**Background**

Many households want to show china, books and ornaments without dusting them every week. We need a tall, freestanding display cabinet with two glazed doors, in a painted country style. It is sold flat-packed, and two people put it together at home with a screwdriver. We plan 5,000 a year.

**Goals**

- Five levels, each at least 250 mm high and 300 mm deep, with a clear opening at least 600 mm wide for large dishes.
- At least two of the levels can be reset by 50 mm or more, up and down.
- Each level carries 11 kg, spread out. It sags no more than 3 mm, both when new and after years of load.
- Each door opens to 110 degrees or more. It stays shut until it is pulled at the handle with 10 to 30 N.
- Gaps round the shut doors are no wider than 4 mm, to keep dust out.
- The glass must break safely.

**Constraints**

- Overall size at most 950 mm wide, 470 mm deep with handles, and 2,000 mm high.
- Mass at most 60 kg when empty, so that two people can shift it.
- A child may hang on an open door. Empty, not yet anchored and with both doors at 90 degrees, the cabinet must not tip under 150 N pressing down on one handle. The door must survive this.
- It must also be possible to anchor it to a wall that has a skirting board 25 mm thick.
- It is used in dry, heated rooms.

## Design

**Two loads that set the outline**

The shelf that must not sag limits the width, and the child on the open door sets the depth.

I start with MDF, which paints well and comes flat. At the full 950 mm of width, a 15 mm shelf would be about 894 mm long. Under 11 kg and its own weight, with a modulus of 3,000 N/mm², it would sag 4.4 mm on the first day. A centre partition would cure that but would also split the 600 mm opening. So I make the cabinet 838 mm wide, with 782 mm between the sides. A bare shelf's sag is then 5 × 139 N × 782³ / (384 × 3,000 × 101,000 mm⁴) = 2.9 mm.

18 mm board throughout would be stiffer, but it adds about 7.5 kg and takes the cabinet past 60 kg. I stay with 15 mm for the whole case, so that one stock and one size of cam serve everywhere. This has a price in creep, which two pine battens under each shelf pay; the sum is in the check.

For tipping, the case weighs about 44.9 kg and its centre lies 189 mm in front of the rear edges. The two doors weigh 11.5 kg, and at 90 degrees their centre lies 559 mm in front. Together that puts the centre of mass at 264 mm. The front floor pads end at 394 mm, so the cabinet resists with 56.4 kg × 9.81 × 0.130 m = 72 N·m. The handle of an open door is 310 mm in front of the pads, and 150 N there gives 46.5 N·m. It stands.

The brief allows shelves only 300 mm deep, but the resistance of such a case drops to about 49 N·m and leaves almost no margin. So the shelves are 359 mm deep.

Doors that cover the whole front are the obvious alternative to a face frame. They would be about 405 mm wide and would raise the tipping moment to 56 N·m. I use a frame with 60 mm stiles and 46 mm rails. The doors shrink to 341.5 mm, and the opening is still 692 mm wide.

**Levels and the lines of the doors**

Four shelves at a pitch of 296 mm give 281 mm between them, or 256 mm clear under their battens. The lowest and highest levels are taller, with 324 mm between shelf and frame rail. The highest and lowest shelves are fixed with cams and dowels and tie the sides together. This matters because the two loose shelves lie on pins that reach only about 6 mm under them. Each pin carries about 36 N and is rated at 15 kg. Holes 64 mm above and below give the adjustment. Notches 3 mm deep over the pins stop a loose shelf from sliding into the doors. The battens are 750 mm long, so they end 8 mm short of the pins, and they lie clear of the cams.

Each door shows ten lights. Ten small panes would need a rebate and retainers round each one. I use one toughened pane, 3 mm thick, behind a lattice of half-lapped bars. The cross bars are 26 mm wide and hide the 15 mm shelf edges while the loose shelves are in their middle position.

The pane laps the frame by 6 mm and has 2 mm of room all round. It lies on 1 mm of sealant, clear of the bars, and glued pine strips hold it from behind.

**Hanging and holding a door**

Concealed cup hinges need a mounting face level with the opening, but behind this frame the side stands 45 mm further out. Plain butt hinges rely on screws in the edge of the MDF. I choose full-wrap hinges: each leaf has one screw in the board's edge and two in its rear face. Two 1.2 mm leaves fit in a 3 mm gap without a mortise. The free edge's rear corner swings out by only 0.6 mm, so 3 mm is enough there too.

Five hinges carry a door of 5.75 kg, and the outer two are 1,304 mm apart. With 150 N on the handle, the moment is 57 N·m, and the top hinge is pulled with 44 N at most.

One double magnetic catch at the top and one at the bottom serve both doors. Each is rated at 1 kg a door, so the handle needs about 19.6 N × 334 / 317 = 21 N. The frame rail is too thin to carry the catch, so a pine block behind it does.

The handle is a bow with 128 mm centres and 25 mm of finger room behind its thickest part. At 10,000 a year it is die-cast in aluminium, with the parting in the plane of the bow. Two M4 screws hold it from inside.

**Making it flat and joining it at home**

Panels are sawn, bored on a jig and painted. That suits 5,000 a year and asks for square edges and stock drill sizes. Routers add the floor's 10 mm nose, the door rebates and the laps. The jig's drills are pointed, so the 12 mm cam bores in the sides are only 8.5 mm deep, and 2.9 mm is left under the tip.

The crown is moulded in pine, mitred at the front corners. Solid wood holds the cam bolts and the anchoring screws better than the edge of an MDF board.

The back could be one sheet in grooves, but a loose sheet braces little. I screw three 3 mm sheets onto the rear edges, where they pull the case square. The seams lie behind the fixed shelves. V-grooves 1 mm deep give the look of boarding.

Cams, bolts, hinges, catches, pins, glass, straps and screws are bought.

The factory glues up the base, the head, each side with its stile, the rails with their catch blocks, the shelves with their battens, and the glazed doors. At home the order is:

1. Join the fixed shelves and frame rails to one side, add the other side and turn the cams.
2. Stand this body on the base, put on the head, turn those cams and screw the rails.
3. Push in the pins and slide in the loose shelves from behind.
4. Screw on the back, then fit the straps and catches.
5. Hang the doors by dropping in the hinge pins, and anchor the cabinet. With glue for the dowels, a screwdriver does all of this, except that the wall plugs need drilled holes.

**Check against the brief**

- **Levels:** met. The least height is 256 mm, under the battens and with the loose shelves in the middle position, the least depth 344 mm, behind the lower catch block, and the opening 692 mm, or about 640 mm between doors at only 90 degrees.
- **Adjustment:** met, 64 mm each way on two shelves.
- **Sag:** met, at most 1.7 mm when new and 2.7 mm in time. Bare shelves would start at 2.9 mm. Creep of at least half as much again would give 4.3 mm or more, and damp makes it worse. Shelves of 18 mm alone would cut the sag by two fifths for about 2.5 kg, but they need other cams. Instead, two pine battens, 20 mm wide and 25 mm high, are glued under each of the four shelves; they add 1.5 kg and leave 256 mm clear. Even alone they would sag only 5 × 143 N × 782³ / (384 × 10,000 × 52,000 mm⁴) = 1.7 mm, or 2.7 mm with pine's creep of 60%.
- **Door angle:** met. A door comes round against its stile at about 186 degrees.
- **Opening pull:** 21 N from the catches' rating, to be tested.
- **Gaps:** 3 mm as drawn. The hinges can't be adjusted, so the tolerances of frame, doors and hinges still have to be added up, to show that they fit in the last 1 mm.
- **Safe glass:** met, toughened.
- **Size:** met. It is 838 mm wide and 424 mm deep from handle to back screws. It is 1,815 mm high over the strap screws.
- **Mass:** about 56.4 kg, to be confirmed by weighing. This is 62 litres of MDF at 0.75 kg, 5.4 kg of glass, and about 4.5 kg of pine and fittings. MDF at 0.8 kg a litre would take it to 59.5 kg, almost the full 60 kg, and the paint isn't counted yet. So the order for the board must cap its density, at a figure that leaves room for the paint.
- **Tipping:** met, 72 against 46.5 N·m.
- **Door surviving 150 N:** not shown yet. Door and pull come to 206 N. Three hinges at 10 kg a pair are rated for only 147 N, so each door has five, rated for 245 N together. But that rating is for a door's weight, which acts at mid-width: 245 N there make 42 N·m, and the loaded door brings 57 N·m. Each door rail's joint also sees about 9 N·m. Before release, the hinges and their screws must be worked out for that moment, or stronger ones chosen, and each door needs a test with 150 N on the open door's handle that takes in the rail joints.
- **Anchoring:** met. The straps are 160 mm from eye to eye. Less 83 mm to the rear face, 2 mm for the back's screw heads and 25 mm of skirting, that leaves 50 mm up the wall.

Three smaller compromises remain. A loose shelf is wider than the opening, so it comes out of the front only when tilted. The cams in the sides can be seen from inside. The battens show through the glass below the cross bars, which hide only the shelf edges.

design.py (build123d, millimetres) builds the pieces and their assembly, and ends with product, the parts list, where each made piece names the folder of its shop programs. Its other words: bodies: what moves as one, the first standing still; joins: how the copies of a body hold; joints: a tree, each at 0 in the pose drawn; holds_by: the pair that keeps a setting, or hand, or load; stops: copies that meet at the end of a range; order: each copy with the way it comes from, and how far; show: about six seconds of the product at work; beside: lies by the product; carries: the load of its use; yearly: how many are made in a year; spec: the ratings, loads, sizes and flows of such a product. Part 1 of 2:

FILE: design.py
"""Flat-pack display cabinet of painted MDF with two glazed doors. The case's rear edges lie at y = 0."""
from collections import namedtuple
from math import atan, degrees

from build123d import *


# Body
WIDTH, DEPTH, HEIGHT = 838, 400, 1808
BOARD, BACK_T = 15, 3  # thickness of sides and back
OVERHANG = 13  # of floor and top, at the front and both ends
EASE = 1  # radius on the face frame and the shelves' fronts; other edges are only broken by sanding
PLAY, SLACK = 0.4, 1  # in glued laps, and on sawn lengths that lie between other pieces
STILE_W, RAIL_H = 60, 46
PLINTH_H, PLINTH_IN, PLINTH_LIFT, NOSE_R = 75, 2, 2, 10
BLOCK, PAD, PAD_IN = 35, 40, 1  # corner blocks, and floor pads under the plinth's corners
CROWN_H, CROWN_NECK, COVE_R, BEAD_R, BEAD_Z = 58, 42, 3, 3, (3.5, 34)
CROWN_T = 32
CASE_D = DEPTH - BACK_T
BODY_W, BODY_D = WIDTH - 2 * OVERHANG, CASE_D - OVERHANG
FLOOR_Z, CROWN_Z = PLINTH_LIFT + PLINTH_H + BOARD, HEIGHT - BOARD - CROWN_H
BODY_H, MID_Z = CROWN_Z - FLOOR_Z, (CROWN_Z + FLOOR_Z) / 2
INNER_W, SIDE_D = BODY_W - 2 * BOARD, BODY_D - BOARD
OPEN_W, OPEN_H = BODY_W - 2 * STILE_W, BODY_H - 2 * RAIL_H
PLINTH_W, PLINTH_D = WIDTH - 2 * PLINTH_IN, CASE_D - PLINTH_IN
SIDE_X, FRAME_Y = (INNER_W + BOARD) / 2, BOARD / 2 - BODY_D  # middle planes of a side and of the face frame

# Shelves and back; heights count from the middle of the body
SHELF_PITCH, SHELF_STEP, SHELF_D = 296, 64, 359
FIXED_Z = [k * SHELF_PITCH - BOARD / 2 for k in (-1.5, 1.5)]
LOOSE_Z = [k * SHELF_PITCH - BOARD / 2 for k in (-0.5, 0.5)]
COLLAR_T = 1.5  # of a shelf pin
LOOSE_W, LOOSE_D = INNER_W - 2 * COLLAR_T - SLACK, SHELF_D - SLACK  # its ends trap the pins' collars
SEAT_W, SEAT_L, SEAT_D = 6, 10, 3  # notches over the pins keep a loose shelf from sliding into the doors
BATTEN_L, BATTEN_W, BATTEN_H, BATTEN_Y = 750, 20, 25, (-96, -264)  # against creep; they end short of the pins and clear the cams
PLANKS, PLANK_W, VEE = 9, 88, 1
# The back is three sheets, screwed on the case's rear edges to hold it square; the seams lie behind the fixed shelves
BACK_LAP, BACK_SEAM, BACK_HOLE = 13, 4, 3.5
BACK_W, SEAM_Z = INNER_W + 2 * BACK_LAP, [z + BOARD / 2 for z in FIXED_Z]
BACK_SPANS = [(-BODY_H / 2 - BACK_LAP, SEAM_Z[0] - BACK_SEAM / 2), (SEAM_Z[0] + BACK_SEAM / 2, SEAM_Z[1] - BACK_SEAM / 2),
              (SEAM_Z[1] + BACK_SEAM / 2, BODY_H / 2 + CROWN_H + BACK_LAP)]
BACK_SCREW_X, BACK_SCREW_Z = (-176, 0, 176), (-750, -500, -384, -128, 128, 384, 500, 750)  # in cross panels and sides

# Doors
GAP, DOOR_T, FRAME_W, DOOR_OPEN = 3, 18, 52, 100
UPRIGHT_W, CROSS_W, BAR_T, CROSS_BARS = 28, 26, 9, 4
REBATE, GLASS_T, GLASS_LAP, BED_T = 8, 3, 6, 1  # the pane lies in a bed of sealant, clear of the bars
TONGUE, NOTCH_R = 5, 3  # the bars' half laps
DOOR_W, DOOR_H = (OPEN_W - 3 * GAP) / 2, OPEN_H - 2 * GAP
SIGHT_W, SIGHT_H = DOOR_W - 2 * FRAME_W, DOOR_H - 2 * FRAME_W
BAR_PITCH = (SIGHT_H + CROSS_W) / (CROSS_BARS + 1)
BAR_Z = [(k - (CROSS_BARS - 1) / 2) * BAR_PITCH for k in range(CROSS_BARS)]
DOOR_RAIL_L = SIGHT_W + 2 * REBATE - PLAY  # its shoulders close before its ends meet the stiles
RETAINER_T = DOOR_T - BAR_T - BED_T - GLASS_T

# Handle: standard 128 centres, M4
HANDLE_CC, HANDLE_OUT, BOW_R, NECK_D, GRIP_D, FOOT_D = 128, 30, 20, 6, 10, 18
RING_Z, RING_D, RING_L = 40, 9.5, 7

# Bought fittings
HINGE_Z, HINGE_L, KNUCKLE_D, KNUCKLES, LEAF_T, WRAP = (-652, -326, 0, 326, 652), 60, 6, 5, 1.2, 16
HINGE_PIN_D, WRAP_HOLE, WRAP_HOLE_Z = 3, 10, (-20, 20)  # each leaf has one screw in its board's edge and two in its rear face
CATCH_L, CATCH_BODY, CATCH_H, CATCH_EAR, POLE_L, POLE_H, POLE_Z = 86, 54, 17, 3, 36, 9, 10
CATCH_D, CATCH_HOLES, CATCH_BLOCK_L, CATCH_BLOCK_T = 16, (-35, 35), 90, 25
STRIKE_L, STRIKE_W, STRIKE_T = 35, 15, 1.2
STRIKE_X, STRIKE_Z = FRAME_W - 9, (DOOR_H - STRIKE_L) / 2 - 1
CATCH_Y = DOOR_T + STRIKE_T + CATCH_D / 2  # behind the front face
PIN_D, PIN_Y = 5, (-37, -332)  # shelf pins of the 32 mm system
PIN_Z = [z + SEAT_D - PIN_D / 2 for z in LOOSE_Z]
CAM_Y, BOLT_LONG, BOLT_SHORT = (-64, -320), 34, 24  # standard cams, 24 or 34 from the edge
# The sides are too long for the router, and the jig's drills are pointed: 12 mm cams at both ends leave 2.9 under the point
CAM_D, CAM_H, CAM_CHAMFER = 12, 9, 0.5
CAM_AXIS, CAM_LOCK = 6, 90  # a cam bears at this turn and has 0.3 of draw left
RAIL_SCREW_X, RAIL_SINK = (-192, 192), 8.5  # the same in both front rails
STRAP_L, STRAP_W, STRAP_T, STRAP_Y = 160, 20, 2, -80  # wall straps, eye to eye, and their screws in the top
WASHER_D, WASHER_T, PLUG_D, PLUG_L, WALL_SCREW_L = 12, 1, 6, 40, 50  # of the straps' fixings

# Dowels
DOWEL_D, DOWEL_L, DOWEL_IN_FACE, DOOR_DOWEL_D, DOOR_DOWEL_L = 6, 30, 9.5, 8, 40
DOWEL_Y, STILE_DOWEL_Z, RAIL_DOWEL_Z, BLOCK_DOWEL_X = (-96, -288), (-720, -240, 240, 720), (14, 34), (-16, 16)
FRONT_DOWEL_X, RETURN_DOWEL_Y, DOOR_DOWEL_X = (-256, 256), (-40, -264), (19, 39)

HANDS = (-1, 1)  # left, right
X, Y, Z = Vector(1, 0, 0), Vector(0, 1, 0), Vector(0, 0, 1)
LOW, MID, HIGH = Align.MIN, Align.CENTER, Align.MAX

# Holes for the fittings, as diameter and depth
Bore = namedtuple("Bore", "at along d depth sink point", defaults=[0, False])
FACE_DOWEL, EDGE_DOWEL = (DOWEL_D, DOWEL_IN_FACE + 0.5), (DOWEL_D, DOWEL_L - DOWEL_IN_FACE + 1.5)
BOLT_PILOT, BOLT_BORE, PIN_HOLE = (5, 11.5), 7, (PIN_D, 9.5)
PILOT, BACK_PILOT, STRAP_PILOT, RAIL_PILOT = (2, 12), (2, 18), (3, 22), (2.8, BOARD)
HINGE_PILOT, WRAP_PILOT = (2, 20, 4), (2, 11.5, 4)


def drill(holes):
    """Cuts the holes into the piece being built."""
    for hole in holes:
        with Locations(Plane(hole.at, z_dir=hole.along)):
            Cylinder(hole.d / 2, hole.depth, align=(MID, MID, LOW), mode=Mode.SUBTRACT)
            if hole.sink:
                Cone(hole.sink / 2, 0, hole.sink / 2, align=(MID, MID, LOW), mode=Mode.SUBTRACT)
            if hole.point:
                with Locations((0, 0, hole.depth)):
                    Cone(hole.d / 2, 0, 0.3 * hole.d, align=(MID, MID, LOW), mode=Mode.SUBTRACT)


def back_pilots(z):
    """For the back's screws, in the rear edge of a cross panel."""
    return [Bore((x, 0, z), -Y, *BACK_PILOT) for x in BACK_SCREW_X]


def mitred(section, ends, holes=()):
    """A strip along x that faces -y. An end at x = 0 is square, any other is mitred."""
    with BuildPart() as strip:
        extrude(section, amount=HEIGHT / 2, both=True)
        for x, way in zip(sorted(ends), HANDS):
            split(bisect_by=Plane((x, 0, 0), z_dir=(way, 1 if x else 0, 0)), keep=Keep.BOTTOM)
        drill(holes)
    return strip.part


# ---- Base

PLINTH_HOLES = [Bore((x, BOARD / 2, PLINTH_H), -Z, *EDGE_DOWEL) for x in FRONT_DOWEL_X]
PLINTH_RETURN_HOLES = {s: [Bore((s * y, BOARD / 2, PLINTH_H), -Z, *EDGE_DOWEL) for y in RETURN_DOWEL_Y] for s in HANDS}
FLOOR_HOLES = [
    *[Bore((s * (INNER_W / 2 + CAM_AXIS), y, 0), -Z, *BOLT_PILOT) for s in HANDS for y in CAM_Y],
    *[Bore((s * SIDE_X, y, 0), -Z, *FACE_DOWEL) for s in HANDS for y in DOWEL_Y],
    *[Bore((x, FRAME_Y, 0), -Z, *RAIL_PILOT) for x in RAIL_SCREW_X],
    *back_pilots(-BOARD / 2),
    *[Bore((x, y, -BOARD), Z, *FACE_DOWEL) for y in (BOARD / 2 - PLINTH_D, -BOARD / 2) for x in FRONT_DOWEL_X],
    *[Bore((s * (PLINTH_W - BOARD) / 2, y, -BOARD), Z, *FACE_DOWEL) for s in HANDS for y in RETURN_DOWEL_Y]]


def plinth_board(length, along, holes):
    with BuildPart() as board:
        Box(length, BOARD, PLINTH_H, align=(along, LOW, LOW))
        drill(holes)
    return board.part


def make_plinth_front():  # it runs through, and the returns butt against it
    return plinth_board(PLINTH_W, MID, PLINTH_HOLES)


def make_left_plinth():
    return plinth_board(PLINTH_D - BOARD, LOW, PLINTH_RETURN_HOLES[-1])


def make_right_plinth():
    return plinth_board(PLINTH_D - BOARD, HIGH, PLINTH_RETURN_HOLES[1])


def make_plinth_rail():
    return plinth_board(PLINTH_W - 2 * BOARD - SLACK, MID, PLINTH_HOLES)


def make_corner_block():
    with BuildPart() as block:
        Box(BLOCK, BLOCK, PLINTH_H, align=(MID, MID, LOW))
    return block.part


def make_floor():
    with BuildPart() as floor:
        Box(WIDTH, CASE_D, BOARD, align=(MID, HIGH, HIGH))
        fillet(floor.edges().group_by(Axis.Z)[-1].sort_by(Axis.Y)[:3], NOSE_R)
        drill(FLOOR_HOLES)
    return floor.part


# ---- Top and crown

CROWN_HOLES = [
    *[Bore((x, BOARD / 2, CROWN_H), -Z, *EDGE_DOWEL) for x in FRONT_DOWEL_X],
    *[Bore((x, BOARD / 2, 0), Z, *RAIL_PILOT) for x in RAIL_SCREW_X]]
CROWN_RETURN_HOLES = {s: [
    *[Bore((s * y, BOARD / 2, CROWN_H), -Z, *EDGE_DOWEL) for y in RETURN_DOWEL_Y],
    Bore((s * STRAP_Y, BOARD / 2, CROWN_H), -Z, *STRAP_PILOT),
    *[Bore((s * y, BOARD / 2, 0), Z, *FACE_DOWEL) for y in DOWEL_Y],
    *[Bore((s * y, BOARD - CAM_AXIS, 0), Z, *BOLT_PILOT) for y in CAM_Y]] for s in HANDS}
TOP_HOLES = [
    *[Bore((x, FRAME_Y, 0), Z, *FACE_DOWEL) for x in FRONT_DOWEL_X],
    *[Bore((s * SIDE_X, y, 0), Z, *FACE_DOWEL) for s in HANDS for y in RETURN_DOWEL_Y],
    *[Bore((s * SIDE_X, STRAP_Y, 0), Z, 4.5, BOARD) for s in HANDS],
    *back_pilots(BOARD / 2)]


def crown_section():
    """A frieze between two beads, under a slope that runs out to the top's edge."""
    inside = CROWN_T - OVERHANG
    with BuildSketch(Plane.YZ) as section:
        Polygon((0, 0), (inside, 0), (inside, CROWN_H), (-OVERHANG, CROWN_H), (-OVERHANG, CROWN_NECK + OVERHANG), (0, CROWN_NECK), align=None)
        fillet(section.vertices().group_by(Axis.Y)[1], COVE_R)
        with Locations(*[(0, z) for z in BEAD_Z]):
            Circle(BEAD_R)
    return section.sketch


def make_crown_front():
    return mitred(crown_section(), (-BODY_W / 2, BODY_W / 2), CROWN_HOLES)


def make_left_crown():
    return mitred(crown_section(), (0, BODY_D), CROWN_RETURN_HOLES[-1])


def make_right_crown():
    return mitred(crown_section(), (-BODY_D, 0), CROWN_RETURN_HOLES[1])


def make_top():
    with BuildPart() as top:
        Box(WIDTH, CASE_D, BOARD, align=(MID, HIGH, LOW))
        drill(TOP_HOLES)
    return top.part


# ---- Sides, face frame, shelves and back

SIDE_ENDS = ((-1, BOLT_SHORT), (1, BOLT_LONG))
SIDE_HOLES = {s: [
    *[Bore((0, y, e * (BODY_H / 2 - bolt)), s * X, CAM_D, CAM_H - CAM_CHAMFER, point=True) for e, bolt in SIDE_ENDS for y in CAM_Y],
    *[Bore((0, y, z + CAM_AXIS), s * X, *BOLT_PILOT) for z in FIXED_Z for y in CAM_Y],
    *[Bore((0, y, z + k * SHELF_STEP), s * X, *PIN_HOLE) for y in PIN_Y for z in PIN_Z for k in (-1, 0, 1)],
    *[Bore((0, y, z + BOARD / 2), s * X, *FACE_DOWEL) for z in FIXED_Z for y in DOWEL_Y],
    *[Bore((s * BOARD / 2, 0, z), -Y, *BACK_PILOT) for z in BACK_SCREW_Z],
    *[Bore((s * CAM_AXIS, y, e * BODY_H / 2), -e * Z, BOLT_BORE, bolt - 4) for e, bolt in SIDE_ENDS for y in CAM_Y],
    *[Bore((s * BOARD / 2, y, e * BODY_H / 2), -e * Z, *EDGE_DOWEL) for e in HANDS for y in DOWEL_Y],
    *[Bore((s * BOARD / 2, -SIDE_D, z), Y, *EDGE_DOWEL) for z in STILE_DOWEL_Z]] for s in HANDS}
STILE_HOLES = [
    *[Bore((STILE_W - BOARD / 2, BOARD, z), -Y, *FACE_DOWEL) for z in STILE_DOWEL_Z],
    *[Bore((0, BOARD / 2, e * (BODY_H / 2 - z)), X, DOWEL_D, DOWEL_L / 2 + 1) for e in HANDS for z in RAIL_DOWEL_Z],
    *[Bore((0, BOARD / 2, z), X, *HINGE_PILOT) for z in HINGE_Z],
    *[Bore((WRAP_HOLE, BOARD, z + dz), -Y, *WRAP_PILOT) for z in HINGE_Z for dz in WRAP_HOLE_Z]]
RAIL_HOLES = [
    *[Bore((s * OPEN_W / 2, BOARD / 2, z), -s * X, DOWEL_D, DOWEL_L / 2 + 1) for s in HANDS for z in RAIL_DOWEL_Z],
    *[Bore((x, BOARD, RAIL_H / 2), -Y, *FACE_DOWEL) for x in BLOCK_DOWEL_X],
    *[Bore((x, BOARD / 2, RAIL_H), -Z, 8.5, RAIL_SINK, point=True) for x in RAIL_SCREW_X],
    *[Bore((x, BOARD / 2, RAIL_H), -Z, 4.5, RAIL_H) for x in RAIL_SCREW_X]]
CATCH_BLOCK_HOLES = [
    *[Bore((x, 0, RAIL_H / 2), Y, DOWEL_D, CATCH_BLOCK_T) for x in BLOCK_DOWEL_X],
    *[Bore((x, CATCH_Y - BOARD, RAIL_H), -Z, *PILOT) for x in CATCH_HOLES]]
SHELF_HOLES = [
    *[Bore((s * (INNER_W / 2 - BOLT_LONG), y, 0), Z, CAM_D, CAM_H) for s in HANDS for y in CAM_Y],
    *back_pilots(BOARD / 2),
    *[Bore((s * INNER_W / 2, y, CAM_AXIS), -s * X, BOLT_BORE, BOLT_LONG - 4) for s in HANDS for y in CAM_Y],
    *[Bore((s * INNER_W / 2, y, BOARD / 2), -s * X, *EDGE_DOWEL) for s in HANDS for y in DOWEL_Y]]
BACK_SCREWS = [*[(s * SIDE_X, z) for s in HANDS for z in BACK_SCREW_Z],
               *[(x, z) for z in (-(BODY_H + BOARD) / 2, *SEAM_Z, (BODY_H + BOARD) / 2 + CROWN_H) for x in BACK_SCREW_X]]
# The screws in a seam pass between two sheets and clamp both
BACK_HOLES = [[Bore((x, 0, z - low), Y, BACK_HOLE, BACK_T) for x, z in BACK_SCREWS if low < z < high] for low, high in BACK_SPANS]


def side(hand):
    with BuildPart() as panel:
        Box(BOARD, SIDE_D, BODY_H, align=(LOW if hand > 0 else HIGH, HIGH, MID))
        drill(SIDE_HOLES[hand])
    return panel.part


def make_left_side():
    return side(-1)


def make_right_side():
    return side(1)


def make_front_stile():
    with BuildPart() as stile:
        Box(STILE_W, BOARD, BODY_H, align=(LOW, LOW, MID))
        fillet(stile.edges().filter_by(Axis.Z).group_by(Axis.Y)[0], EASE)
        drill(STILE_HOLES)
    return stile.part


def make_front_rail():
    with BuildPart() as rail:
        Box(OPEN_W, BOARD, RAIL_H, align=(MID, LOW, LOW))
        fillet(rail.edges().group_by(Axis.Y)[0], EASE)
        drill(RAIL_HOLES)
    return rail.part


def make_catch_block():
    with BuildPart() as block:
        Box(CATCH_BLOCK_L, CATCH_BLOCK_T, RAIL_H, align=(MID, LOW, LOW))
        drill(CATCH_BLOCK_HOLES)
    return block.part


def make_fixed_shelf():
    with BuildPart() as shelf:
        Box(INNER_W, SHELF_D, BOARD, align=(MID, HIGH, LOW))
        fillet(shelf.edges().filter_by(Axis.X).group_by(Axis.Y)[0], EASE)
        drill(SHELF_HOLES)
    return shelf.part


def make_adjustable_shelf():
    with BuildPart() as shelf:
        Box(LOOSE_W, LOOSE_D, BOARD, align=(MID, LOW, LOW))
        fillet(shelf.edges().filter_by(Axis.X).group_by(Axis.Y)[0], EASE)
        with BuildSketch():
            with Locations(*[(s * LOOSE_W / 2, SHELF_D + y) for s in HANDS for y in PIN_Y]):
                SlotOverall(2 * SEAT_L, SEAT_W)
        extrude(amount=SEAT_D, mode=Mode.SUBTRACT)
    return shelf.part


def make_batten():  # glued under a shelf
    with BuildPart() as batten:
        Box(BATTEN_L, BATTEN_W, BATTEN_H, align=(MID, MID, HIGH))
    return batten.part


def back(bay):
    low, high = BACK_SPANS[bay]
    with BuildPart() as sheet:
        with BuildSketch():
            Rectangle(BACK_W, BACK_T, align=(MID, LOW))
            with GridLocations(PLANK_W, 0, PLANKS - 1, 1):
                RegularPolygon(VEE, 4, mode=Mode.SUBTRACT)
        extrude(amount=high - low)
        drill(BACK_HOLES[bay])
    return sheet.part


def make_lower_back():
    return back(0)


def make_middle_back():
    return back(1)


def make_upper_back():
    return back(2)


# ---- Doors: each frame member has its origin in the middle of its sight edge, on the front face

DOOR_DOWEL_HOLES = [Bore((0, DOOR_T / 2, e * (SIGHT_H / 2 + z)), X, DOOR_DOWEL_D, (DOOR_DOWEL_L + REBATE) / 2 + 1)
                    for e in HANDS for z in DOOR_DOWEL_X]
HINGE_STILE_HOLES = DOOR_DOWEL_HOLES + [
    *[Bore((FRAME_W, DOOR_T / 2, z), -X, *HINGE_PILOT) for z in HINGE_Z],
    *[Bore((FRAME_W - WRAP_HOLE, DOOR_T, z + dz), -Y, *WRAP_PILOT) for z in HINGE_Z for dz in WRAP_HOLE_Z]]
HANDLE_STILE_HOLES = DOOR_DOWEL_HOLES + [
    *[Bore((FRAME_W / 2, DOOR_T, e * HANDLE_CC / 2), -Y, 4.5, DOOR_T) for e in HANDS],
    *[Bore((STRIKE_X, DOOR_T, e * STRIKE_Z), -Y, *PILOT) for e in HANDS]]
DOOR_RAIL_HOLES = [Bore((x, DOOR_T / 2, e * DOOR_RAIL_L / 2), -e * Z, DOOR_DOWEL_D, (DOOR_DOWEL_L + REBATE) / 2 + 1)
                   for e in HANDS for x in DOOR_DOWEL_X]
HANDLE_HOLES = [Bore((0, 0, e * HANDLE_CC / 2), -Y, 4, 8.5) for e in HANDS]  # M4


def frame_member(length, bars, bar_w, holes):
    with BuildPart() as member:
        Box(FRAME_W, DOOR_T, length, align=(LOW, LOW, MID))
        with Locations((0, BAR_T, 0)):  # rebate for the glass
            Box(REBATE, DOOR_T, length, align=(LOW, LOW, MID), mode=Mode.SUBTRACT)
        with BuildSketch(Plane.XZ.offset(-BAR_T)):  # notches for the bars' ends
            with Locations(*[(0, z) for z in bars]):
                RectangleRounded(2 * REBATE, bar_w + PLAY, NOTCH_R)
        extrude(amount=BAR_T / 2, mode=Mode.SUBTRACT)
        drill(holes)
    return member.part


def make_hinge_stile():
    return frame_member(DOOR_H, BAR_Z, CROSS_W, HINGE_STILE_HOLES)


def make_handle_stile():
    return frame_member(DOOR_H, BAR_Z, CROSS_W, HANDLE_STILE_HOLES)


def make_door_rail():
    with BuildPart() as rail:
        add(frame_member(DOOR_RAIL_L, [0], UPRIGHT_W, DOOR_RAIL_HOLES))
        with Locations(*[(0, 0, e * (SIGHT_W + REBATE) / 2) for e in HANDS]):  # ends coped over the stiles' lips
            Box(FRAME_W, BAR_T, REBATE, align=(LOW, LOW, MID), mode=Mode.SUBTRACT)
    return rail.part


def glazing_bar(sight, width, laps, lap_w, lap_y):
    with BuildPart() as bar:
        Box(width, BAR_T, sight - PLAY, align=(MID, LOW, MID))
        with Locations((0, BAR_T / 2, 0)):  # tongues at both ends
            Box(width, BAR_T / 2, sight + 2 * TONGUE, align=(MID, LOW, MID))
        with Locations(*[(0, lap_y, z) for z in laps]):
            Box(width, BAR_T / 2, lap_w + PLAY, align=(MID, LOW, MID), mode=Mode.SUBTRACT)
    return bar.part


def make_upright_bar():
    return glazing_bar(SIGHT_H, UPRIGHT_W, BAR_Z, CROSS_W, BAR_T / 2)


def make_cross_bar():
    return glazing_bar(SIGHT_W, CROSS_W, [0], UPRIGHT_W, 0)


def retainer(sight):  # glued into the rebate behind the pane
    with BuildSketch(Plane.YZ) as section:
        Rectangle(REBATE, RETAINER_T, align=LOW)
    return mitred(section.sketch, [e * ((sight - SLACK) / 2 + REBATE) for e in HANDS])

def make_long_retainer():
    return retainer(SIGHT_H)


def make_short_retainer():
    return retainer(SIGHT_W)

def make_handle():  # solid, in aluminium, which casts thicker than zinc
    neck, leg, bend = NECK_D / 2, HANDLE_OUT - BOW_R, HANDLE_CC / 2 - BOW_R
    low, high, collar = RING_Z - RING_L / 2, RING_Z + RING_L / 2, neck + 1
    with BuildPart() as handle:
        with BuildSketch(Plane.XZ.offset(HANDLE_OUT)):  # swelling grip, and a bead between two collars
            with BuildLine():
                TangentArc((GRIP_D / 2, 0), (neck + 0.3, low), tangent=(0, 1))
                Polyline((neck + 0.3, low), (collar, low + 0.5), (collar, low + 1.5))
                ThreePointArc((collar, low + 1.5), (RING_D / 2, RING_Z), (collar, high - 1.5))
                Polyline((collar, high - 1.5), (collar, high - 0.5), (neck, high), (neck, bend), (0, bend), (0, 0), (GRIP_D / 2, 0))
            make_face()
        revolve(axis=Axis((0, -HANDLE_OUT, 0), Z))
        revolve(handle.faces().sort_by(Axis.Z)[-1], Axis((0, -leg, bend), -X), 90)  # bow
        with BuildSketch(Plane.XY.offset(HANDLE_CC / 2)):  # round foot that flares into the bow
            with BuildLine():
                Polyline((neck, -leg), (0, -leg), (0, 0), (FOOT_D / 2, 0), (FOOT_D / 2, -1.5), (FOOT_D / 2 - 1, -2.5))
                RadiusArc((FOOT_D / 2 - 1, -2.5), (neck, -leg), -leg)
            make_face()
        revolve(axis=Axis((0, 0, HANDLE_CC / 2), Y))
        mirror(about=Plane.XY)
        drill(HANDLE_HOLES)
    return handle.part


# ---- Bought parts

def make_pane():
    with BuildPart() as pane:
        Box(SIGHT_W + 2 * GLASS_LAP, GLASS_T, SIGHT_H + 2 * GLASS_LAP, align=(MID, LOW, MID))
    return pane.part


def make_glass_bed():  # it fills the rebate under and round the pane's edge
    with BuildPart() as bed:
        with BuildSketch(Plane.XZ):
            Rectangle(SIGHT_W + 2 * REBATE, SIGHT_H + 2 * REBATE)
            Rectangle(SIGHT_W, SIGHT_H, mode=Mode.SUBTRACT)
        extrude(amount=-BED_T - GLASS_T)
        with Locations((0, BED_T, 0)):
            add(make_pane(), mode=Mode.SUBTRACT)
    return bed.part


def turned(*outline):
    """A round part along z from its (radius, z) corners."""
    with BuildPart() as part:
        with BuildSketch(Plane.XZ):
            Polygon((0, outline[0][1]), *outline, (0, outline[-1][1]), align=None)
        revolve(axis=Axis.Z)
    return part.part


def cross_head(d, *outline):
    with BuildPart() as screw:
        add(turned(*outline))
        with Locations((0, 0, outline[-1][1])), PolarLocations(0, 2, angular_range=180):
            Box(d, d / 5, 0.8 * d, mode=Mode.SUBTRACT)
    return screw.part


def make_wood_screw(d, length):
    return cross_head(d, (0.1, -length), (d / 2, 1.2 * d - length), (d / 2, -d / 2), (d, 0))


def make_tapping_screw(d, length):
    return cross_head(d, (0.1 * d, -length), (d / 2, 0.8 * d - length), (d / 2, 0), (0.95 * d, 0), (0.95 * d, 0.48 * d), (0.62 * d, 0.83 * d))


def make_handle_screw():
    return cross_head(4, (1.5, -25), (2, -24.5), (2, 0), (4, 0), (4, 1.4), (2.5, 3.1))


def make_back_screw():
    return cross_head(3, (0.1, -20), (1.5, -17), (1.5, 0), (5, 0), (5, 0.8), (2.5, 2))


def make_dowel(d, length):  # without its flutes
    return turned((d / 2 - 1, -length / 2), (d / 2, 1 - length / 2), (d / 2, length / 2 - 1), (d / 2 - 1, length / 2))


def make_shelf_pin():
    return turned((2, -7.5), (PIN_D / 2, -7), (PIN_D / 2, 0), (3.5, 0), (3.5, COLLAR_T), (PIN_D / 2, COLLAR_T), (PIN_D / 2, 8), (2, 8.5))


def make_floor_pad():
    with BuildPart() as pad:
        Box(PAD, PAD, PLINTH_LIFT, align=(MID, MID, LOW))
    return pad.part


def make_cam_bolt(length):
    head = length - 2.85  # the face that the cam pulls on
    return cross_head(4, (2, -11), (3, -10), (3, 0), (3.25, 0), (3.25, 1.5), (3, 2), (3, head - 5), (1.7, head - 4), (1.7, head), (2.75, head), (2.75, head + 2.5))


def make_cam():  # its chamfer seats in the drill's cone
    with BuildPart() as cam:
        add(turned((CAM_D / 2 - CAM_CHAMFER / 0.6, -CAM_H), (CAM_D / 2, CAM_CHAMFER - CAM_H), (CAM_D / 2, 0)))
        with Locations((0.8, 0, -2.5)):  # off-centre track, and the mouth for the bolt's head
            Cylinder(4, CAM_H, align=(MID, MID, HIGH), mode=Mode.SUBTRACT)
            Box(CAM_D, 6, CAM_H, align=(LOW, MID, HIGH), mode=Mode.SUBTRACT)
        with BuildSketch(Plane.XZ):  # slot for the bolt's neck
            with Locations((2, -CAM_AXIS)):
                Rectangle(CAM_D / 2, 3.8, align=(LOW, MID))
        revolve(axis=Axis.Z, revolution_arc=200, mode=Mode.SUBTRACT)
        with PolarLocations(0, 2, angular_range=180):  # cross for the driver
            Box(6.5, 1.2, 4, mode=Mode.SUBTRACT)
    return cam.part


def leaf_holes(way, board):
    """In the edge plate, then in the flange that wraps behind the board."""
    face = KNUCKLE_D / 2
    return [Bore((way * (GAP / 2 - LEAF_T), face + board / 2, 0), way * X, 3.7, LEAF_T, 6),
            *[Bore((way * (GAP / 2 + WRAP_HOLE), face + board + LEAF_T, z), -Y, 3.7, LEAF_T, 6) for z in WRAP_HOLE_Z]]


def hinge_leaf(way, knuckles, board):
    """One leaf of the shut hinge, about its pin; the leaves lie in the door's gap without a mortise."""
    pitch, face = HINGE_L / KNUCKLES, KNUCKLE_D / 2
    with BuildPart() as leaf:
        with BuildSketch():
            with Locations((way * (GAP - LEAF_T) / 2, 0)):
                Rectangle(LEAF_T, face + board + LEAF_T, align=(MID, LOW))
            with Locations((way * (GAP + WRAP) / 2, face + board)):
                Rectangle(WRAP, LEAF_T, align=(MID, LOW))
        extrude(amount=HINGE_L / 2, both=True)
        for k in range(KNUCKLES):
            with Locations((0, 0, (k + 0.5) * pitch - HINGE_L / 2)):
                if k in knuckles:
                    Cylinder(face, pitch - 0.1)
                else:
                    Cylinder(face + 0.2, pitch + 0.1, mode=Mode.SUBTRACT)
        Hole(HINGE_PIN_D / 2)
        drill(leaf_holes(way, board))
    return leaf.part


def make_frame_leaf():
    return hinge_leaf(1, range(0, KNUCKLES, 2), BOARD)


def make_door_leaf():
    return hinge_leaf(-1, range(1, KNUCKLES, 2), DOOR_T)


def make_hinge_pin():
    r, end = HINGE_PIN_D / 2 - 0.03, HINGE_L / 2 - 0.05
    return turned((r - 0.5, -end), (r, 1 - end), (r, end), (2.5, end), (2.5, end + 1))


def make_catch_housing():
    with BuildPart() as housing:
        with Locations((0, 0.5, 0)):
            Box(CATCH_BODY, CATCH_D - 1, CATCH_H, align=(MID, MID, LOW))
            chamfer(housing.edges().filter_by(Axis.Y).group_by(Axis.Z)[-1], 7)
            Box(CATCH_L, CATCH_D - 1, CATCH_EAR, align=(MID, MID, LOW))
        with BuildSketch():
            with Locations(*[(x, 0) for x in CATCH_HOLES]):
                SlotOverall(7, 3.3, rotation=90)
        extrude(amount=CATCH_EAR, mode=Mode.SUBTRACT)
        with Locations((0, -1, POLE_Z)):
            Box(POLE_L, CATCH_D - 2, POLE_H, mode=Mode.SUBTRACT)
    return housing.part


def make_catch_magnet():
    with BuildPart() as magnet:
        with Locations((0, -CATCH_D / 2, POLE_Z)):
            Box(POLE_L, CATCH_D - 2, POLE_H, align=(MID, LOW, MID))
            Box(POLE_L, 2, POLE_H - 3, mode=Mode.SUBTRACT)  # the ferrite lies back between its poles
    return magnet.part


def make_strike():
    with BuildPart() as strike:
        with BuildSketch(Plane.XZ):
            SlotOverall(STRIKE_L, STRIKE_W, rotation=90)
        extrude(amount=-STRIKE_T)
        drill([Bore((0, STRIKE_T, 0), -Y, 3.3, STRIKE_T, 5.6)])
        drill([Bore((0, STRIKE_T, e * (STRIKE_L - STRIKE_W) / 2), -Y, 3, STRIKE_T / 2) for e in HANDS])  # their pips bite into the door
    return strike.part


def make_wall_strap():  # against tipping: with open doors the cabinet needs it beyond a lean of 7 degrees
    with BuildPart() as strap:
        with BuildSketch():
            SlotCenterPoint((STRAP_L / 2, 0), (0, 0), STRAP_W)
        extrude(amount=STRAP_T)
        drill([Bore((x, 0, STRAP_T), -Z, 4.5, STRAP_T) for x in (0, STRAP_L)])
    return strap.part


def make_strap_washer():
    with BuildPart() as washer:
        Cylinder(WASHER_D / 2, WASHER_T, align=(MID, MID, LOW))
        Hole(4.3 / 2)
    return washer.part


def make_wall_plug():  # without its barbs
    with BuildPart() as plug:
        Cylinder(PLUG_D / 2, PLUG_L, align=(MID, MID, HIGH))
        Hole(1.5)
        with Locations((0, 0, -PLUG_L)):  # slit
            Box(1, PLUG_D, 0.7 * PLUG_L, align=(MID, MID, LOW), mode=Mode.SUBTRACT)
    return plug.part


# ---- Places

def aim(at, way, x_way=None):
    return Plane(at, x_dir=x_way, z_dir=way).location


def mouths(place, holes, size, out=0):
    """Places in the mouths of a piece's holes of one size, with z pointing out."""
    return [place * aim(h.at, -h.along) * Pos(0, 0, out) for h in holes if (h.d, h.depth) == size]


FLIP = Rot(0, 180, 0)
FLOOR_AT, TOP_AT, CROWN_AT = Pos(0, 0, FLOOR_Z), Pos(0, 0, HEIGHT - BOARD), Pos(0, -BODY_D, CROWN_Z)
SIDE_AT = {s: Pos(s * INNER_W / 2, 0, MID_Z) for s in HANDS}
RETURN_AT = {s: Pos(s * BODY_W / 2, 0, CROWN_Z) * Rot(0, 0, s * 90) for s in HANDS}
SHELF_AT = [Pos(0, 0, MID_Z + z) for z in FIXED_Z]
HALVES = [Pos(0, -BODY_D, MID_Z) * turn for turn in (FLIP, Rot())]  # of the front: the left is the right upside down
RAIL_AT = [half * Pos(0, 0, -BODY_H / 2) for half in HALVES]
PIVOTS = [half * Pos((OPEN_W - GAP) / 2, -KNUCKLE_D / 2, 0) for half in HALVES]
SWUNG = [PIVOTS[0] * Rot(0, 0, DOOR_OPEN), PIVOTS[1]]
DOORS = [pivot * Pos(-(GAP + DOOR_W) / 2, KNUCKLE_D / 2, 0) for pivot in SWUNG]
DOOR_STOP = 180 + 2 * degrees(atan(KNUCKLE_D / (2 * STILE_W + GAP)))  # the door comes round against the stile
HINGE_STILE_AT = [door * Pos(SIGHT_W / 2, 0, 0) for door in DOORS]
HANDLE_STILE_AT = [door * FLIP * Pos(SIGHT_W / 2, 0, 0) for door in DOORS]
DOOR_RAIL_AT = [door * Rot(0, e * 90, 0) * Pos(SIGHT_H / 2, 0, 0) for door in DOORS for e in HANDS]
IN_REBATE = aim((REBATE, DOOR_T, 0), -Y, Z)

SIDE = {-1: "Left side-1", 1: "Right side-1"}
CROWN = {-1: "Left crown-1", 1: "Right crown-1"}
PLINTH = {-1: "Left plinth-1", 1: "Right plinth-1"}
DOOR_STILES = [(at, f"{name}-{n}", n) for name, places in (("Hinge stile", HINGE_STILE_AT), ("Handle stile", HANDLE_STILE_AT))
               for n, at in enumerate(places, 1)]
DOWEL_OUT = DOWEL_L / 2 - DOWEL_IN_FACE

# Small parts: place (z points out of its seat), the copy it is fitted to, and the copy that it holds there
DOWELS = [
    *[(aim((x, y, FLOOR_Z - BOARD - DOWEL_OUT), -Z), "Floor-1", board)
      for y, board in ((BOARD / 2 - PLINTH_D, "Plinth front-1"), (-BOARD / 2, "Plinth rail-1")) for x in FRONT_DOWEL_X],
    *[(aim((s * (PLINTH_W - BOARD) / 2, y, FLOOR_Z - BOARD - DOWEL_OUT), -Z), "Floor-1", PLINTH[s]) for s in HANDS for y in RETURN_DOWEL_Y],
    *[(aim((s * SIDE_X, y, FLOOR_Z + DOWEL_OUT), Z), "Floor-1", SIDE[s]) for s in HANDS for y in DOWEL_Y],
    *[(TOP_AT * aim((x, FRAME_Y, -DOWEL_OUT), -Z), "Top-1", "Crown front-1") for x in FRONT_DOWEL_X],
    *[(TOP_AT * aim((s * SIDE_X, y, -DOWEL_OUT), -Z), "Top-1", CROWN[s]) for s in HANDS for y in RETURN_DOWEL_Y],
    *[(at, CROWN[s], SIDE[s]) for s in HANDS for at in mouths(RETURN_AT[s], CROWN_RETURN_HOLES[s], FACE_DOWEL, DOWEL_OUT)],
    *[(at, SIDE[s], f"Fixed shelf-{k // 2 + 1}") for s in HANDS for k, at in enumerate(mouths(SIDE_AT[s], SIDE_HOLES[s], FACE_DOWEL, DOWEL_OUT))],
    *[(at, f"Front stile-{n + 1}", SIDE[s]) for n, s in enumerate(HANDS)
      for at in mouths(HALVES[n] * Pos(OPEN_W / 2, 0, 0), STILE_HOLES, FACE_DOWEL, DOWEL_OUT)],
    *[(aim((s * OPEN_W / 2, FRAME_Y, z), -s * X), f"Front stile-{n}", f"Front rail-{m}")
      for n, s in enumerate(HANDS, 1) for dz in RAIL_DOWEL_Z for m, z in enumerate((CROWN_Z - dz, FLOOR_Z + dz), 1)],
    *[(at, f"Front rail-{n}", f"Catch block-{n}") for n, rail in enumerate(RAIL_AT, 1) for at in mouths(rail, RAIL_HOLES, FACE_DOWEL, DOWEL_OUT)]]
LEAF_SCREWS = [(at * Pos(0, 0, z), leaf_holes(way, board), f"{stile}-{n}")
               for way, board, pivots, stile in ((1, BOARD, PIVOTS, "Front stile"), (-1, DOOR_T, SWUNG, "Hinge stile"))
               for n, at in enumerate(pivots, 1) for z in HINGE_Z]
STRAP_AT = [aim((s * SIDE_X, STRAP_Y, HEIGHT), Z, -s * X) for s in HANDS]
WALL_KIT = [aim((s * STRAP_L, BACK_T + WASHER_D, 0), Z, s * X) for s in HANDS]
LOCKED = Rot(0, 0, -CAM_LOCK)
SMALL = {
    "Dowel": DOWELS,
    "Short cam bolt": [(at, "Floor-1") for at in mouths(FLOOR_AT, FLOOR_HOLES, BOLT_PILOT)],
    "Cam bolt": [*[(at, CROWN[s]) for s in HANDS for at in mouths(RETURN_AT[s], CROWN_RETURN_HOLES[s], BOLT_PILOT)],
                 *[(at, SIDE[s]) for s in HANDS for at in mouths(SIDE_AT[s], SIDE_HOLES[s], BOLT_PILOT)]],
    "Cam": [*[(SIDE_AT[s] * aim((0, y, e * (BODY_H / 2 - bolt)), -s * X, e * Z) * LOCKED, SIDE[s])
              for e, bolt in SIDE_ENDS for s in HANDS for y in CAM_Y],
            *[(at * aim((s * (INNER_W / 2 - BOLT_LONG), y, 0), -Z, s * X) * LOCKED, f"Fixed shelf-{n}")
              for s in HANDS for n, at in enumerate(SHELF_AT, 1) for y in CAM_Y]],
    "Rail screw": [(at * Pos(x, BOARD / 2, RAIL_H - RAIL_SINK + 0.55), f"Front rail-{n}") for n, at in enumerate(RAIL_AT, 1) for x in RAIL_SCREW_X],
    "Back screw": [(aim((x, BACK_T, MID_Z + z), Y),) for x, z in BACK_SCREWS],
    "Wall strap": [(at, "Top-1") for at in STRAP_AT],
    "Strap washer": [(at * Pos(0, 0, STRAP_T), "Top-1") for at in STRAP_AT],
    "Strap screw": [(at * Pos(0, 0, STRAP_T + WASHER_T), "Top-1") for at in STRAP_AT],
    "Shelf pin": [(SIDE_AT[s] * aim((0, y, z), -s * X), SIDE[s], f"Adjustable shelf-{n}")
                  for n, z in enumerate(PIN_Z, 1) for s in HANDS for y in PIN_Y],
    "Catch screw": [(at * Pos(x, CATCH_Y, RAIL_H + CATCH_EAR), f"Catch block-{n}") for n, at in enumerate(RAIL_AT, 1) for x in CATCH_HOLES],
    "Hinge screw": [(at * aim(h.at, -h.along), stile) for at, holes, stile in LEAF_SCREWS for h in holes[:1]],
    "Wrap screw": [(at * aim(h.at, -h.along), stile) for at, holes, stile in LEAF_SCREWS for h in holes[1:]],
    "Hinge pin": [(Pos(at.position + z * Z), f"Front stile-{n}") for n, at in enumerate(PIVOTS, 1) for z in HINGE_Z],
    "Door dowel": [(at * Pos(x, DOOR_T / 2, e * (SIGHT_W + REBATE) / 2) * aim((0, 0, 0), e * Z), f"Door rail-{k + 1}",
                    f"{'Hinge' if e == HANDS[k % 2] else 'Handle'} stile-{k // 2 + 1}")
                   for k, at in enumerate(DOOR_RAIL_AT) for e in HANDS for x in DOOR_DOWEL_X],
    "Handle screw": [(at, f"Handle stile-{n}") for n, stile in enumerate(HANDLE_STILE_AT, 1) for at in mouths(stile, HANDLE_STILE_HOLES, (4.5, DOOR_T))],
    "Strike screw": [(at, f"Handle stile-{n}") for n, stile in enumerate(HANDLE_STILE_AT, 1) for at in mouths(stile, HANDLE_STILE_HOLES, PILOT, STRIKE_T + 0.2)]}


def corners(inset, z):
    return [Pos(s * (PLINTH_W / 2 - inset), y, z) for s in HANDS for y in (-inset, inset - PLINTH_D)]


def copies(part, places):
    return [at * part for at in places]


def fitted(name, part):
    return copies(part, [row[0] for row in SMALL[name]])


if __name__ == "__main__":
    backs = [Pos(0, 0, MID_Z + low) for low, _ in BACK_SPANS]
    catches = [at * Pos(0, CATCH_Y, RAIL_H) for at in RAIL_AT]
    assembly = Compound(children=[
        FLOOR_AT * make_floor(),  # Floor-1
        Pos(0, -PLINTH_D, PLINTH_LIFT) * make_plinth_front(),  # Plinth front-1
        Pos(-PLINTH_W / 2, 0, PLINTH_LIFT) * Rot(0, 0, -90) * make_left_plinth(),  # Left plinth-1
        Pos(PLINTH_W / 2, 0, PLINTH_LIFT) * Rot(0, 0, 90) * make_right_plinth(),  # Right plinth-1
        Pos(0, -BOARD, PLINTH_LIFT) * make_plinth_rail(),  # Plinth rail-1
        *copies(make_corner_block(), corners(BOARD + BLOCK / 2, PLINTH_LIFT)),  # Corner block
        *copies(make_floor_pad(), corners(PAD_IN + PAD / 2, 0)),  # Floor pad
        SIDE_AT[-1] * make_left_side(),  # Left side-1
        SIDE_AT[1] * make_right_side(),  # Right side-1
        *copies(make_front_stile(), [at * Pos(OPEN_W / 2, 0, 0) for at in HALVES]),  # Front stile
        *copies(make_front_rail(), RAIL_AT),  # Front rail
        *copies(make_catch_block(), [at * Pos(0, BOARD, 0) for at in RAIL_AT]),  # Catch block
        *copies(make_fixed_shelf(), SHELF_AT),  # Fixed shelf
        *copies(make_adjustable_shelf(), [Pos(0, -SHELF_D, MID_Z + z) for z in LOOSE_Z]),  # Adjustable shelf
        *copies(make_batten(), [Pos(0, y, MID_Z + z) for z in FIXED_Z + LOOSE_Z for y in BATTEN_Y]),  # Batten
        backs[0] * make_lower_back(),  # Lower back-1
        backs[1] * make_middle_back(),  # Middle back-1
        backs[2] * make_upper_back(),  # Upper back-1
        TOP_AT * make_top(),  # Top-1
        CROWN_AT * make_crown_front(),  # Crown front-1
        RETURN_AT[-1] * make_left_crown(),  # Left crown-1
        RETURN_AT[1] * make_right_crown(),  # Right crown-1

        *copies(make_hinge_stile(), HINGE_STILE_AT),  # Hinge stile
        *copies(make_handle_stile(), HANDLE_STILE_AT),  # Handle stile
        *copies(make_door_rail(), DOOR_RAIL_AT),  # Door rail
        *copies(make_upright_bar(), DOORS),  # Upright bar

        *copies(make_cross_bar(), [at * Pos(0, 0, z) * Rot(0, 90, 0) for at in DOORS for z in BAR_Z]),  # Cross bar
        *copies(make_glass_bed(), [at * Pos(0, BAR_T, 0) for at in DOORS]),  # Glass bed
        *copies(make_pane(), [at * Pos(0, BAR_T + BED_T, 0) for at in DOORS]),  # Pane
        *copies(make_long_retainer(), [at * IN_REBATE for pair in zip(HINGE_STILE_AT, HANDLE_STILE_AT) for at in pair]),  # Long retainer
        *copies(make_short_retainer(), [at * IN_REBATE for at in DOOR_RAIL_AT]),  # Short retainer
        *copies(make_handle(), [at * Pos(FRAME_W / 2, 0, 0) for at in HANDLE_STILE_AT]),  # Handle
        *copies(make_strike(), [at * Pos(STRIKE_X, DOOR_T, e * STRIKE_Z) for at in HANDLE_STILE_AT for e in HANDS]),  # Strike
        *copies(make_frame_leaf(), [at * Pos(0, 0, z) for at in PIVOTS for z in HINGE_Z]),  # Frame leaf
        *copies(make_door_leaf(), [at * Pos(0, 0, z) for at in SWUNG for z in HINGE_Z]),  # Door leaf
        *copies(make_catch_housing(), catches),  # Catch housing
        *copies(make_catch_magnet(), catches),  # Catch magnet
        *fitted("Hinge pin", make_hinge_pin()),  # Hinge pin
        *fitted("Wall strap", make_wall_strap()),  # Wall strap
        *fitted("Shelf pin", make_shelf_pin()),  # Shelf pin
        *fitted("Cam", make_cam()),  # Cam
        *fitted("Cam bolt", make_cam_bolt(BOLT_LONG)),  # Cam bolt
        *fitted("Short cam bolt", make_cam_bolt(BOLT_SHORT)),  # Short cam bolt
        *fitted("Dowel", make_dowel(DOWEL_D, DOWEL_L)),  # Dowel
        *fitted("Door dowel", make_dowel(DOOR_DOWEL_D, DOOR_DOWEL_L)),  # Door dowel
        *fitted("Rail screw", make_wood_screw(4, 50)),  # Rail screw
        *fitted("Hinge screw", make_wood_screw(3, 20)),  # Hinge screw
        *fitted("Wrap screw", make_wood_screw(3, 12)),  # Wrap screw
        *fitted("Strike screw", make_wood_screw(3, 12)),  # Strike screw
        *fitted("Back screw", make_back_screw()),  # Back screw
        *fitted("Catch screw", make_tapping_screw(2.9, 13)),  # Catch screw
        *fitted("Strap washer", make_strap_washer()),  # Strap washer
        *fitted("Strap screw", make_tapping_screw(4.2, 38)),  # Strap screw
        *copies(make_strap_washer(), WALL_KIT),  # Wall washer
        *copies(make_tapping_screw(4.2, WALL_SCREW_L), [at * aim((WASHER_D + WALL_SCREW_L, 0, 4), X) for at in WALL_KIT]),  # Wall screw
        *copies(make_wall_plug(), [at * aim((-WASHER_D, 0, PLUG_D / 2), X) for at in WALL_KIT]),  # Wall plug
        *fitted("Handle screw", make_handle_screw()),  # Handle screw
    ])


# ---- Product

def put(names, way, travel=40, **more):
    return {"put": [names] if isinstance(names, str) else names, "from": list(way), "travel": travel, **more}


def small(name, *hosts):
    """Names and places of one kind of small part; if hosts are given, of those fitted to them."""
    return [(f"{name}-{k}", row[0]) for k, row in enumerate(SMALL[name], 1) if not hosts or row[1] in hosts]


def fit(name, *hosts, travel=20):
    """Steps that push or screw small parts into their seats, one step for each direction."""
    ways = {}
    for copy, at in small(name, *hosts):
        ways.setdefault(tuple(round(c, 6) for c in at.z_axis.direction), []).append(copy)
    return [put(names, way, travel) for way, names in ways.items()]


def lead(names, *moves, **more):
    return {"put": [names] if isinstance(names, str) else names, "path": [list(move) for move in moves], **more}


def lock_cams(*hosts):
    """Each cam comes in through the front, is pushed into its bore and turned."""
    return [lead(copy, 80 * at.z_axis.direction, -80 * (at * LOCKED.inverse()).x_axis.direction, -DEPTH * Y,
                 turn={"at": list(at.position), "axis": list(at.z_axis.direction), "angle": CAM_LOCK}) for copy, at in small("Cam", *hosts)]


def share(name, each, n=1):
    """The n-th set of so many copies."""
    return [f"{name}-{each * (n - 1) + k + 1}" for k in range(each)]


def door_steps(n):
    inward, to_hinge = DOORS[n - 1].y_axis.direction, DOORS[n - 1].x_axis.direction
    hinge_stile, handle_stile, rails = f"Hinge stile-{n}", f"Handle stile-{n}", share("Door rail", 2, n)
    dowels = {stile: [f"Door dowel-{k}" for k, row in enumerate(SMALL["Door dowel"], 1) if row[2] == stile] for stile in (hinge_stile, handle_stile)}
    return [{"put": [hinge_stile]}, put(dowels[hinge_stile], -to_hinge), put(rails, -to_hinge),
            put(dowels[handle_stile], -to_hinge), put(handle_stile, -to_hinge),
            put(f"Upright bar-{n}", inward), put(share("Cross bar", CROSS_BARS, n), inward),
            {"put": [f"Glass bed-{n}"], "in_place": "poured"}, put(f"Pane-{n}", inward),
            put(share("Long retainer", 2, n), inward), put(share("Short retainer", 2, n), inward),
            put(f"Handle-{n}", -inward), *fit("Handle screw", handle_stile, travel=30),
            put(share("Strike", 2, n), inward), *fit("Strike screw", handle_stile),
            put(share("Door leaf", len(HINGE_Z), n), to_hinge), *fit("Hinge screw", hinge_stile), *fit("Wrap screw", hinge_stile)]


def made(names, material, finish):
    return {name: {"folder": name.lower().replace(" ", "_"), "material": material, "finish": finish} for name in names.split(", ")}


def bought(name, material, finish, grams, **more):
    return {"bought": name, "material": material, "finish": finish, "grams": grams, **more}


CREAM, BLACK, BRONZE = "#e4ddcd paint", "#1f1e20 paint", "#2e2521 paint"
HINGE = "loose-pin full-wrap hinge 60, no mortise, for 18 mm doors in 15 mm frames, 10 kg a pair"
CATCH = "double-door magnetic catch 86 x 16, 1 kg a door"
BOLT_THREAD = [{"male": True, "d": 6, "pitch": -2.2, "from": [0, 0, 0], "to": [0, 0, -11]}]
BACK_THREAD = [{"male": True, "d": 3, "pitch": -1.35, "from": [0, 0, 0], "to": [0, 0, -20]}]
WASHER = bought("large or penny washer ISO7093 M4, 12 x 1, zinc steel", "mild steel", "zinc steel", 0.8)
WALL_FIXINGS = [*share("Wall screw", 2), *share("Wall washer", 2), *share("Wall plug", 2)]
SHELVES = [*share("Fixed shelf", 2), *share("Adjustable shelf", 2)]  # in the order of their battens

product = {
    "name": "Display cabinet",
    "yearly": 5000,
    "pieces": {
        **made("Floor, Plinth front, Left plinth, Right plinth, Top", "MDF", CREAM),
        **made("Left side, Right side, Front stile, Front rail, Fixed shelf, Adjustable shelf, Lower back, Middle back, Upper back", "MDF", CREAM),
        **made("Hinge stile, Handle stile, Door rail, Upright bar, Cross bar", "MDF", BLACK),
        **made("Long retainer, Short retainer", "pine", BLACK),
        **made("Crown front, Left crown, Right crown, Catch block", "pine", CREAM),  # solid wood holds the head's bolts and screws
        **made("Batten", "pine", CREAM),
        **made("Plinth rail, Corner block", "pine", "pine"),
        **made("Handle", "aluminium A380", BRONZE),
        "Pane": bought("toughened glass 1453 x 249.5 x 3, edges ground", "glass", "clear", 2720),
        "Glass bed": bought("MS polymer glazing sealant, black, from a cartridge", "MS polymer rubber", "black rubber", 65),
        "Frame leaf": bought(HINGE, "mild steel", BRONZE, 22),
        "Door leaf": bought(HINGE, "mild steel", BRONZE, 23),
        "Hinge pin": bought(HINGE, "mild steel", BRONZE, 3),
        "Catch housing": bought(CATCH, "abs", "white plastic", 9),
        "Catch magnet": bought(CATCH, "ferrite magnet between mild steel poles", "zinc steel", 24),
        "Strike": bought("oblong strike plate 35 x 15 for a magnetic catch, brass plated", "mild steel", "brass", 4),
        "Cam": bought("cabinet cam fitting 12 x 9, board 12 to 15, zinc", "zinc", "zinc", 3.5),
        "Cam bolt": bought("slim cam connector bolt 34, wood thread, 5 mm hole, for 12 mm cam", "zinc steel", "zinc steel", 9, threads=BOLT_THREAD),
        "Short cam bolt": bought("slim cam connector bolt 24, wood thread, 5 mm hole, for 12 mm cam", "zinc steel", "zinc steel", 7, threads=BOLT_THREAD),
        "Shelf pin": bought("shelf support pin 5 x 16, steel, 15 kg", "mild steel", "nickel", 2.7),
        "Dowel": bought("wood dowel 6 x 30, beech, fluted", "beech", "beech", 0.6),
        "Door dowel": bought("wood dowel 8 x 40, beech, fluted", "beech", "beech", 1.4),
        "Floor pad": bought("self-adhesive nylon floor glide 40 x 40 x 2", "PA6", "white plastic", 3.6),
        "Wall strap": bought("furniture anti-tip strap 180 x 20 x 2, nylon", "PA6", "white plastic", 8),
        "Strap washer": WASHER,
        "Wall washer": WASHER,
        "Wall plug": bought("nylon wall plug 6 x 40, for 4 to 5 mm screws", "PA6", "grey plastic", 1),
        "Wall screw": {"bought": "TAPPING 4.2x50"},
        "Rail screw": {"bought": "WOOD 4x50", "finish": "blackened steel"},
        "Hinge screw": {"bought": "WOOD 3x20", "finish": "blackened steel"},
        "Wrap screw": {"bought": "WOOD 3x12", "finish": "blackened steel"},
        "Strike screw": {"bought": "WOOD 3x12"},
        "Back screw": bought("back panel screw 3 x 20, flange head 10, cross recess", "mild steel", "zinc steel", 1.6, threads=BACK_THREAD),
        "Catch screw": {"bought": "TAPPING 2.9x13"},
        "Strap screw": {"bought": "TAPPING 4.2x38"},
        "Handle screw": {"bought": "ISO7045 M4x25", "finish": "blackened steel"}},
    "bodies": {"carcass": ["Floor-1"],
               "left door": [copy for step in door_steps(1) for copy in step["put"]],
               "right door": [copy for step in door_steps(2) for copy in step["put"]]},
    "joins": [
        *[[f"{name}-{k}", board, "glue"] for name in ("Dowel", "Door dowel") for k, row in enumerate(SMALL[name], 1) for board in row[1:]],
        *[[board, "Floor-1", "glue"] for board in ("Plinth front-1", "Plinth rail-1", *PLINTH.values())],
        *[[f"Corner block-{k + 1}", other, "glue"] for k in range(4)
          for other in ("Floor-1", PLINTH[HANDS[k // 2]], ("Plinth rail-1", "Plinth front-1")[k % 2], f"Floor pad-{k + 1}")],
        *[[board, "Top-1", "glue"] for board in ("Crown front-1", *CROWN.values())],
        *[[returns[s], front, "glue"] for returns, front in ((PLINTH, "Plinth front-1"), (CROWN, "Crown front-1")) for s in HANDS],
        *[[f"Front stile-{n}", SIDE[s], "glue"] for n, s in enumerate(HANDS, 1)],
        *[[f"Catch block-{n}", f"Front rail-{n}", "glue"] for n in (1, 2)],
        *[[batten, shelf, "glue"] for n, shelf in enumerate(SHELVES, 1) for batten in share("Batten", 2, n)],
        *[[shelf, f"Shelf pin-{k}", "rests"] for k, (_, _, shelf) in enumerate(SMALL["Shelf pin"], 1)],
        *[[member, stile, "glue"] for _, stile, n in DOOR_STILES for member in share("Door rail", 2, n) + share("Cross bar", CROSS_BARS, n)],
        *[[member, f"Upright bar-{n}", "glue"] for n in (1, 2) for member in share("Door rail", 2, n) + share("Cross bar", CROSS_BARS, n)],
        *[[f"Glass bed-{n}", member, "glue"] for n in (1, 2)
          for member in (f"Pane-{n}", f"Hinge stile-{n}", f"Handle stile-{n}", *share("Door rail", 2, n))],
        *[[strip, f"{stile} stile-{n}", "glue"] for n in (1, 2) for strip, stile in zip(share("Long retainer", 2, n), ("Hinge", "Handle"))],
        *[[strip, rail, "glue"] for strip, rail in zip(share("Short retainer", 4), share("Door rail", 4))]],
    "joints": [  # both catches hold a shut door, and an open one stays because its axis is plumb; one pair is named
        {"name": "left door", "type": "hinge", "on": "carcass", "moves": "left door", "at": list(PIVOTS[0].position), "axis": [0, 0, -1],
         "range": [-DOOR_OPEN, DOOR_STOP - DOOR_OPEN], "holds_by": ["Catch magnet-1", "Strike-2"]},
        {"name": "right door", "type": "hinge", "on": "carcass", "moves": "right door", "at": list(PIVOTS[1].position), "axis": [0, 0, 1],
         "range": [0, DOOR_STOP], "holds_by": ["Catch magnet-1", "Strike-3"]}],
